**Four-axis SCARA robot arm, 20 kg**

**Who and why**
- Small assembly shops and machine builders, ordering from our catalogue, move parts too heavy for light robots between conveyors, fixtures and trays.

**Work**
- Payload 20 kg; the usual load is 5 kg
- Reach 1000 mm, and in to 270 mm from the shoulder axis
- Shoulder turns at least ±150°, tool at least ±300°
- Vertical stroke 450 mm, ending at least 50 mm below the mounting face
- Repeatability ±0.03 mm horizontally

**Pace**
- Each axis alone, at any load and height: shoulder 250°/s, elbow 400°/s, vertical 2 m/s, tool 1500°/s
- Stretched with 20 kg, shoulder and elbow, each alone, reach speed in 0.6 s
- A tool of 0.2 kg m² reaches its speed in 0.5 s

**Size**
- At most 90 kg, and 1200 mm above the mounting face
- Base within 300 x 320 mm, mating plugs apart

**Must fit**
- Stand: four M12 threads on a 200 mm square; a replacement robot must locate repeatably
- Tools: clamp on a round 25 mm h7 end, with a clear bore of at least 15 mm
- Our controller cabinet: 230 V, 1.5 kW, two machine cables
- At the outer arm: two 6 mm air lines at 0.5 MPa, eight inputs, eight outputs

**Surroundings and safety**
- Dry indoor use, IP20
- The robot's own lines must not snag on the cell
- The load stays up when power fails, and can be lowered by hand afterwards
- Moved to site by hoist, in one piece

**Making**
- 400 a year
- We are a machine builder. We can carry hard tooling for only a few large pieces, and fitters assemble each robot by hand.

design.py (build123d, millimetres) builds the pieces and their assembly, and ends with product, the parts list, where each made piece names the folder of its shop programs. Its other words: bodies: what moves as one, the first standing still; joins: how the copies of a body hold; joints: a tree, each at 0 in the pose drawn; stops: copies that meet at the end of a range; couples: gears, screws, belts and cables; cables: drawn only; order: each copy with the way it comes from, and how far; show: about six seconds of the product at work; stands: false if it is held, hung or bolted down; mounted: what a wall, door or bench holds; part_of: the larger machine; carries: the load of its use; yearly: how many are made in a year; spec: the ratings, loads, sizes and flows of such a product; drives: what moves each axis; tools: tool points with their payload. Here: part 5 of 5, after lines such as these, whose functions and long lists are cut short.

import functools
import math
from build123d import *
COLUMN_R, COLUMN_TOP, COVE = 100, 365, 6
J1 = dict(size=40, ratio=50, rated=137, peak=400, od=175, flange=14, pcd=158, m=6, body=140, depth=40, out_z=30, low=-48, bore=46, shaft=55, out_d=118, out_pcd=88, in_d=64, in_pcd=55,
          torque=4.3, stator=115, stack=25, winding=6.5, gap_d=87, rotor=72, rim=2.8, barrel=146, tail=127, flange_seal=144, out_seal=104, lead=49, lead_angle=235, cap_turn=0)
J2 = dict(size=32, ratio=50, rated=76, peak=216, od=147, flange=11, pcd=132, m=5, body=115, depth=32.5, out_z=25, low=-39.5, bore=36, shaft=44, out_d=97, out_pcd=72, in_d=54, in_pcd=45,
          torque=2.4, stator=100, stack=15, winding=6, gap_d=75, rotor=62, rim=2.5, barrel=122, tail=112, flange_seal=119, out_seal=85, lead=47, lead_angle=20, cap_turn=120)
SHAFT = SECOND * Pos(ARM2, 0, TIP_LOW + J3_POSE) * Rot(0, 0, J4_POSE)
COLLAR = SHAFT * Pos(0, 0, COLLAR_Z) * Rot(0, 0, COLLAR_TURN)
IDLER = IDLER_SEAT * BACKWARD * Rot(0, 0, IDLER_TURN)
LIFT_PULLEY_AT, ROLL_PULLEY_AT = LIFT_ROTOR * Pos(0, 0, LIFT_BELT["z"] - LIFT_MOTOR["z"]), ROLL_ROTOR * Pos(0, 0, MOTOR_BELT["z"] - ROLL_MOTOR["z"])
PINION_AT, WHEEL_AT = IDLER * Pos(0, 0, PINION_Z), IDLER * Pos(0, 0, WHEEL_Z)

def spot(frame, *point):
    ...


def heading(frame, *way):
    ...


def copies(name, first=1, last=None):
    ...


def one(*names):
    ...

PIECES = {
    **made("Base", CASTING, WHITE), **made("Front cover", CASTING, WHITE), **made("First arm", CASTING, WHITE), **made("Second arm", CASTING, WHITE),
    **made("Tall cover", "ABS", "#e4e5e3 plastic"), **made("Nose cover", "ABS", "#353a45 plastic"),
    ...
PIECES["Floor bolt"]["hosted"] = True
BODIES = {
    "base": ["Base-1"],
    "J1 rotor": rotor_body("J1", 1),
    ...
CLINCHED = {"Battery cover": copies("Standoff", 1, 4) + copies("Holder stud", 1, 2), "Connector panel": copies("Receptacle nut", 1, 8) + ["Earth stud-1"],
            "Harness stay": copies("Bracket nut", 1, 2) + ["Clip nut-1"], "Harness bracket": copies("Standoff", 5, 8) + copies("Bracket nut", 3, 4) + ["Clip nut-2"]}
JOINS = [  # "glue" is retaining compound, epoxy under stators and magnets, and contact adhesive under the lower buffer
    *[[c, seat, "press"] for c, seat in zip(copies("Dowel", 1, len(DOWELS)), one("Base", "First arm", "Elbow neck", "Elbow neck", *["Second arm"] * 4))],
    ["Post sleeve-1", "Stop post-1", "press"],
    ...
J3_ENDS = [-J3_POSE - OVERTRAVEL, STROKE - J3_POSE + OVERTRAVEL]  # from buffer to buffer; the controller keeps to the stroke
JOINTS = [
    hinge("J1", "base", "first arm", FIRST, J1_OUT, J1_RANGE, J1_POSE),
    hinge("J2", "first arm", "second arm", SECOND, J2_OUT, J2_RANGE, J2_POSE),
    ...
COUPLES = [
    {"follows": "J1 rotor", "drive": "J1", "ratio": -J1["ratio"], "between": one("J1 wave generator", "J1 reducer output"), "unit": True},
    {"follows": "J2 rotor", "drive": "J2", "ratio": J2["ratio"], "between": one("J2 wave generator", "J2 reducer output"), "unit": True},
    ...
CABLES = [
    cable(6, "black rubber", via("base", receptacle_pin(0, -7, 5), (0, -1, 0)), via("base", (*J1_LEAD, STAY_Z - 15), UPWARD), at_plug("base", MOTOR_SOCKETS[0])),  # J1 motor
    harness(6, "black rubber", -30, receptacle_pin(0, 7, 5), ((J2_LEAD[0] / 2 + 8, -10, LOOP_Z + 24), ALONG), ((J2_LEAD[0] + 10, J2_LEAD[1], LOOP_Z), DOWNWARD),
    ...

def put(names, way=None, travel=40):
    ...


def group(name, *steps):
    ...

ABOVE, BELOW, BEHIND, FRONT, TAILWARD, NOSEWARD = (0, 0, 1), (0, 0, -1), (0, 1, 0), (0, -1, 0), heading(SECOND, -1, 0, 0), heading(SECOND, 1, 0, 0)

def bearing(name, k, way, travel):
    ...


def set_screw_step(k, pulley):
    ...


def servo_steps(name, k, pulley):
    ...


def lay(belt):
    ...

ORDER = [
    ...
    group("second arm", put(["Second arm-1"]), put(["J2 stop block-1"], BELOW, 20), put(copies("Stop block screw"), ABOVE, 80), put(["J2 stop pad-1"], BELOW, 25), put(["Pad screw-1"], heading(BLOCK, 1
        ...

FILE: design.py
          put(["Spline pulley-1"], BELOW, 350), put(copies("Spline pulley screw"), BELOW, 20),
          # Both bearings are pressed on by their inner rings, with the shaft's pinion end on the anvil: the first on the bare shaft, the second once the housing is over it.
          group("idler", put(["Idler shaft-1"]), bearing("Pinion bearing", 1, ABOVE, 70), put(["Idler housing-1"], ABOVE, 70), bearing("Idler bearing", 1, ABOVE, 40), put(["Circlip-2"], ABOVE, 30),
                put(["Key-1"], heading(IDLER, 1, 0, 0), 30), put(["Key-2"], heading(IDLER, 1, 0, 0), 30), put(["J4 pinion-1"], BELOW), set_screw_step(3, PINION_AT)),
          put(["@idler"], BELOW, 70), lay("J4 second belt"), put(copies("Tension washer", 9, 10), BELOW, 30), put(copies("Tension screw", 9), BELOW),
          put(["J4 wheel-1"], ABOVE), set_screw_step(4, WHEEL_AT),
          servo_steps("J4", 2, ROLL_PULLEY_AT), put(["@J4 servo"], ABOVE, 50), lay("J4 first belt"), put(copies("Tension washer", 5, 8), ABOVE, 120), put(copies("Tension screw", 5, 8), ABOVE, 140),
          group("bracket", put(["Harness bracket-1"]), put(copies("Standoff", 5, 8), BELOW, 15), put(copies("Bracket nut", 3, 4), ABOVE, 10), put(["Clip nut-2"], TAILWARD, 10),
                put(["Junction board-1"], ABOVE, 15), put(copies("Board screw", 5), ABOVE, 15),
                put(one("Brake button", "Hand socket") + copies("Air union", 3, 4), TAILWARD, 25), put(copies("Panel nut", 3, 6), NOSEWARD, 20)),
          put(["@bracket"], ABOVE, 150), put(copies("Bracket screw"), BELOW, 25), put(["Harness clip-4"], NOSEWARD, 15), put(["Clip screw-4"], NOSEWARD, 15)),
    put(["@second arm"], ABOVE, 60), put(copies("J2 output screw"), BELOW, 120),
    group("connector panel", put(["Connector panel-1"]), put(copies("Receptacle nut", 1, 8), FRONT, 10), put(["Earth stud-1"], BEHIND, 15),
          put(["Earth lug-1"], FRONT, 15), put(["Earth lug-2"], FRONT, 15), put(["Earth nut-1"], FRONT, 15),
          put(one("Power receptacle", "Signal receptacle") + copies("Air union", 1, 2), BEHIND, 25), put(copies("Receptacle screw"), BEHIND, 25),
          put(copies("Panel nut", 1, 2), FRONT, 20),
          group("stay", put(["Harness stay-1"]), put(copies("Bracket nut", 1, 2), FRONT, 10), put(["Clip nut-1"], BEHIND, 10)), put(["@stay"], FRONT, 20), put(copies("Stay screw"), BEHIND, 15),
          put(["Harness clip-3"], FRONT, 20), put(["Clip screw-3"], FRONT, 20)),
    # The harness is made up on the panel, on the bench. Its plugs are drawn through both joints one by one as the panel goes in; then it is plugged and clamped.
    put(["@connector panel"], BEHIND, 170), put(copies("Rear screw", 1, 6), BEHIND, 20),
    {"put": one("Motor plug", "Encoder plug"), "path": [[0, 0, -30], [0, -COLUMN_R, 0]]}, put(["Motor plug-2", "Encoder plug-2"], ABOVE, 12),
    put(copies("Harness clip", 1, 2) + copies("Earth lug", 3, 4), ABOVE, 60), put(copies("Clip screw", 1, 2) + copies("Earth screw", 1, 2), ABOVE, 70),
    group("battery", put(["Battery cover-1"]), put(CLINCHED["Battery cover"], BEHIND, 15), put(["Battery board-1"], FRONT, 15), put(copies("Board screw", 1, 4), FRONT, 15),
          put(["Cell holder-1"] + copies("Cell contact", 1, 6), FRONT, 15), put(copies("Holder nut", 1, 2), FRONT, 25), put(copies("Cell", 1, 3), FRONT, 25)),
    put(["@battery"], BEHIND, 30), put(copies("Rear screw", 7), BEHIND, 20),
    put(["Side plate-1"], (1, 0, 0), 20), put(copies("Side plate screw", 1, 4), (1, 0, 0), 20), put(["Side plate-2"], (-1, 0, 0), 20), put(copies("Side plate screw", 5), (-1, 0, 0), 20),
    put(["Front cover-1"], FRONT), put(copies("Front cover screw"), FRONT),
    put(["Underside cover-1"], BELOW, 20), put(copies("Underside screw"), BELOW, 20), put(["Arm lid-1"], ABOVE, 10), put(copies("Lid screw"), ABOVE, 15),
    put(["Nose cover-1"], BELOW, 350), put(copies("Nose screw"), BELOW, 50),
    # Buffer and collar are slid on past the groove; when the ring has snapped in, they are drawn down on it.
    put(["Buffer-1"], BELOW, 100), put(["Stop collar-1"], BELOW, 100), put(["Collar ring-1"], BELOW, 75), put(copies("Collar screw"), heading(COLLAR, 0, -1, 0), 25),
    put(["Tall cover-1"], ABOVE, 520), put(copies("Cover screw"), ABOVE, 20),
]

product = {
    "name": "Four-axis SCARA robot, 20 kg, 1000 mm reach",
    "yearly": 400,
    "pieces": PIECES,
    "bodies": BODIES,
    "joins": JOINS,
    "joints": JOINTS,
    "couples": COUPLES,
    # The padded stops of J1 and J2 meet 1.5 degrees beyond their ranges; J4 has only the controller's limit.
    # Past its upper stop J3 has more room than the buffer is thick, so the collar stops the shaft before the ball nut or the guide block reaches its end.
    "stops": [{"joint": "J3", "at": J3_ENDS[0], "between": one("Carriage", "Lower buffer")}, {"joint": "J3", "at": J3_ENDS[1], "between": one("Buffer", "Spline pulley")}],
    "drives": [{"joint": "J1", "by": one("J1 stator", "J1 rotor"), "rated": J1["rated"], "peak": J1["peak"], "speed": 280},
               {"joint": "J2", "by": one("J2 stator", "J2 rotor"), "rated": J2["rated"], "peak": J2["peak"], "speed": 450},
               {"joint": "J3", "by": one("J3 motor", "J3 motor shaft"), "rated": 290, "peak": 870, "speed": 2400, "brake": True},
               {"joint": "J4", "by": one("J4 motor", "J4 motor shaft"), "rated": 9, "peak": 18, "speed": 1700, "brake": True}],  # J4's peak is limited to a pull of 353 N in its second belt
    "tools": [{"on": "Spline shaft-1", "at": spot(SHAFT, 0, 0, 0), "payload_kg": 20}],
    "carries": [{"on": ["Spline shaft-1"], "newtons": 196}],
    "cables": CABLES,
    "order": ORDER,
    "show": [{"move": {"J3": -150}, "seconds": 0.6}, {"move": {"J3": 200}, "seconds": 0.7},
             {"move": {"J1": 75, "J2": -130, "J4": 180}, "seconds": 1.5},
             {"move": {"J3": -150}, "seconds": 0.7}, {"move": {"J3": 200}, "seconds": 0.7},
             {"move": {"J1": 0, "J2": 0, "J4": 0}, "seconds": 1.5}, {"move": {"J3": 0}, "seconds": 0.5}],
    "stands": False,
    "part_of": "robot cell, on whose stand it is bolted",
    "mounted": ["Base-1"],
    "spec": {"grams": 77000, "volts": 230, "watts": 1500, "ip": 20},
}
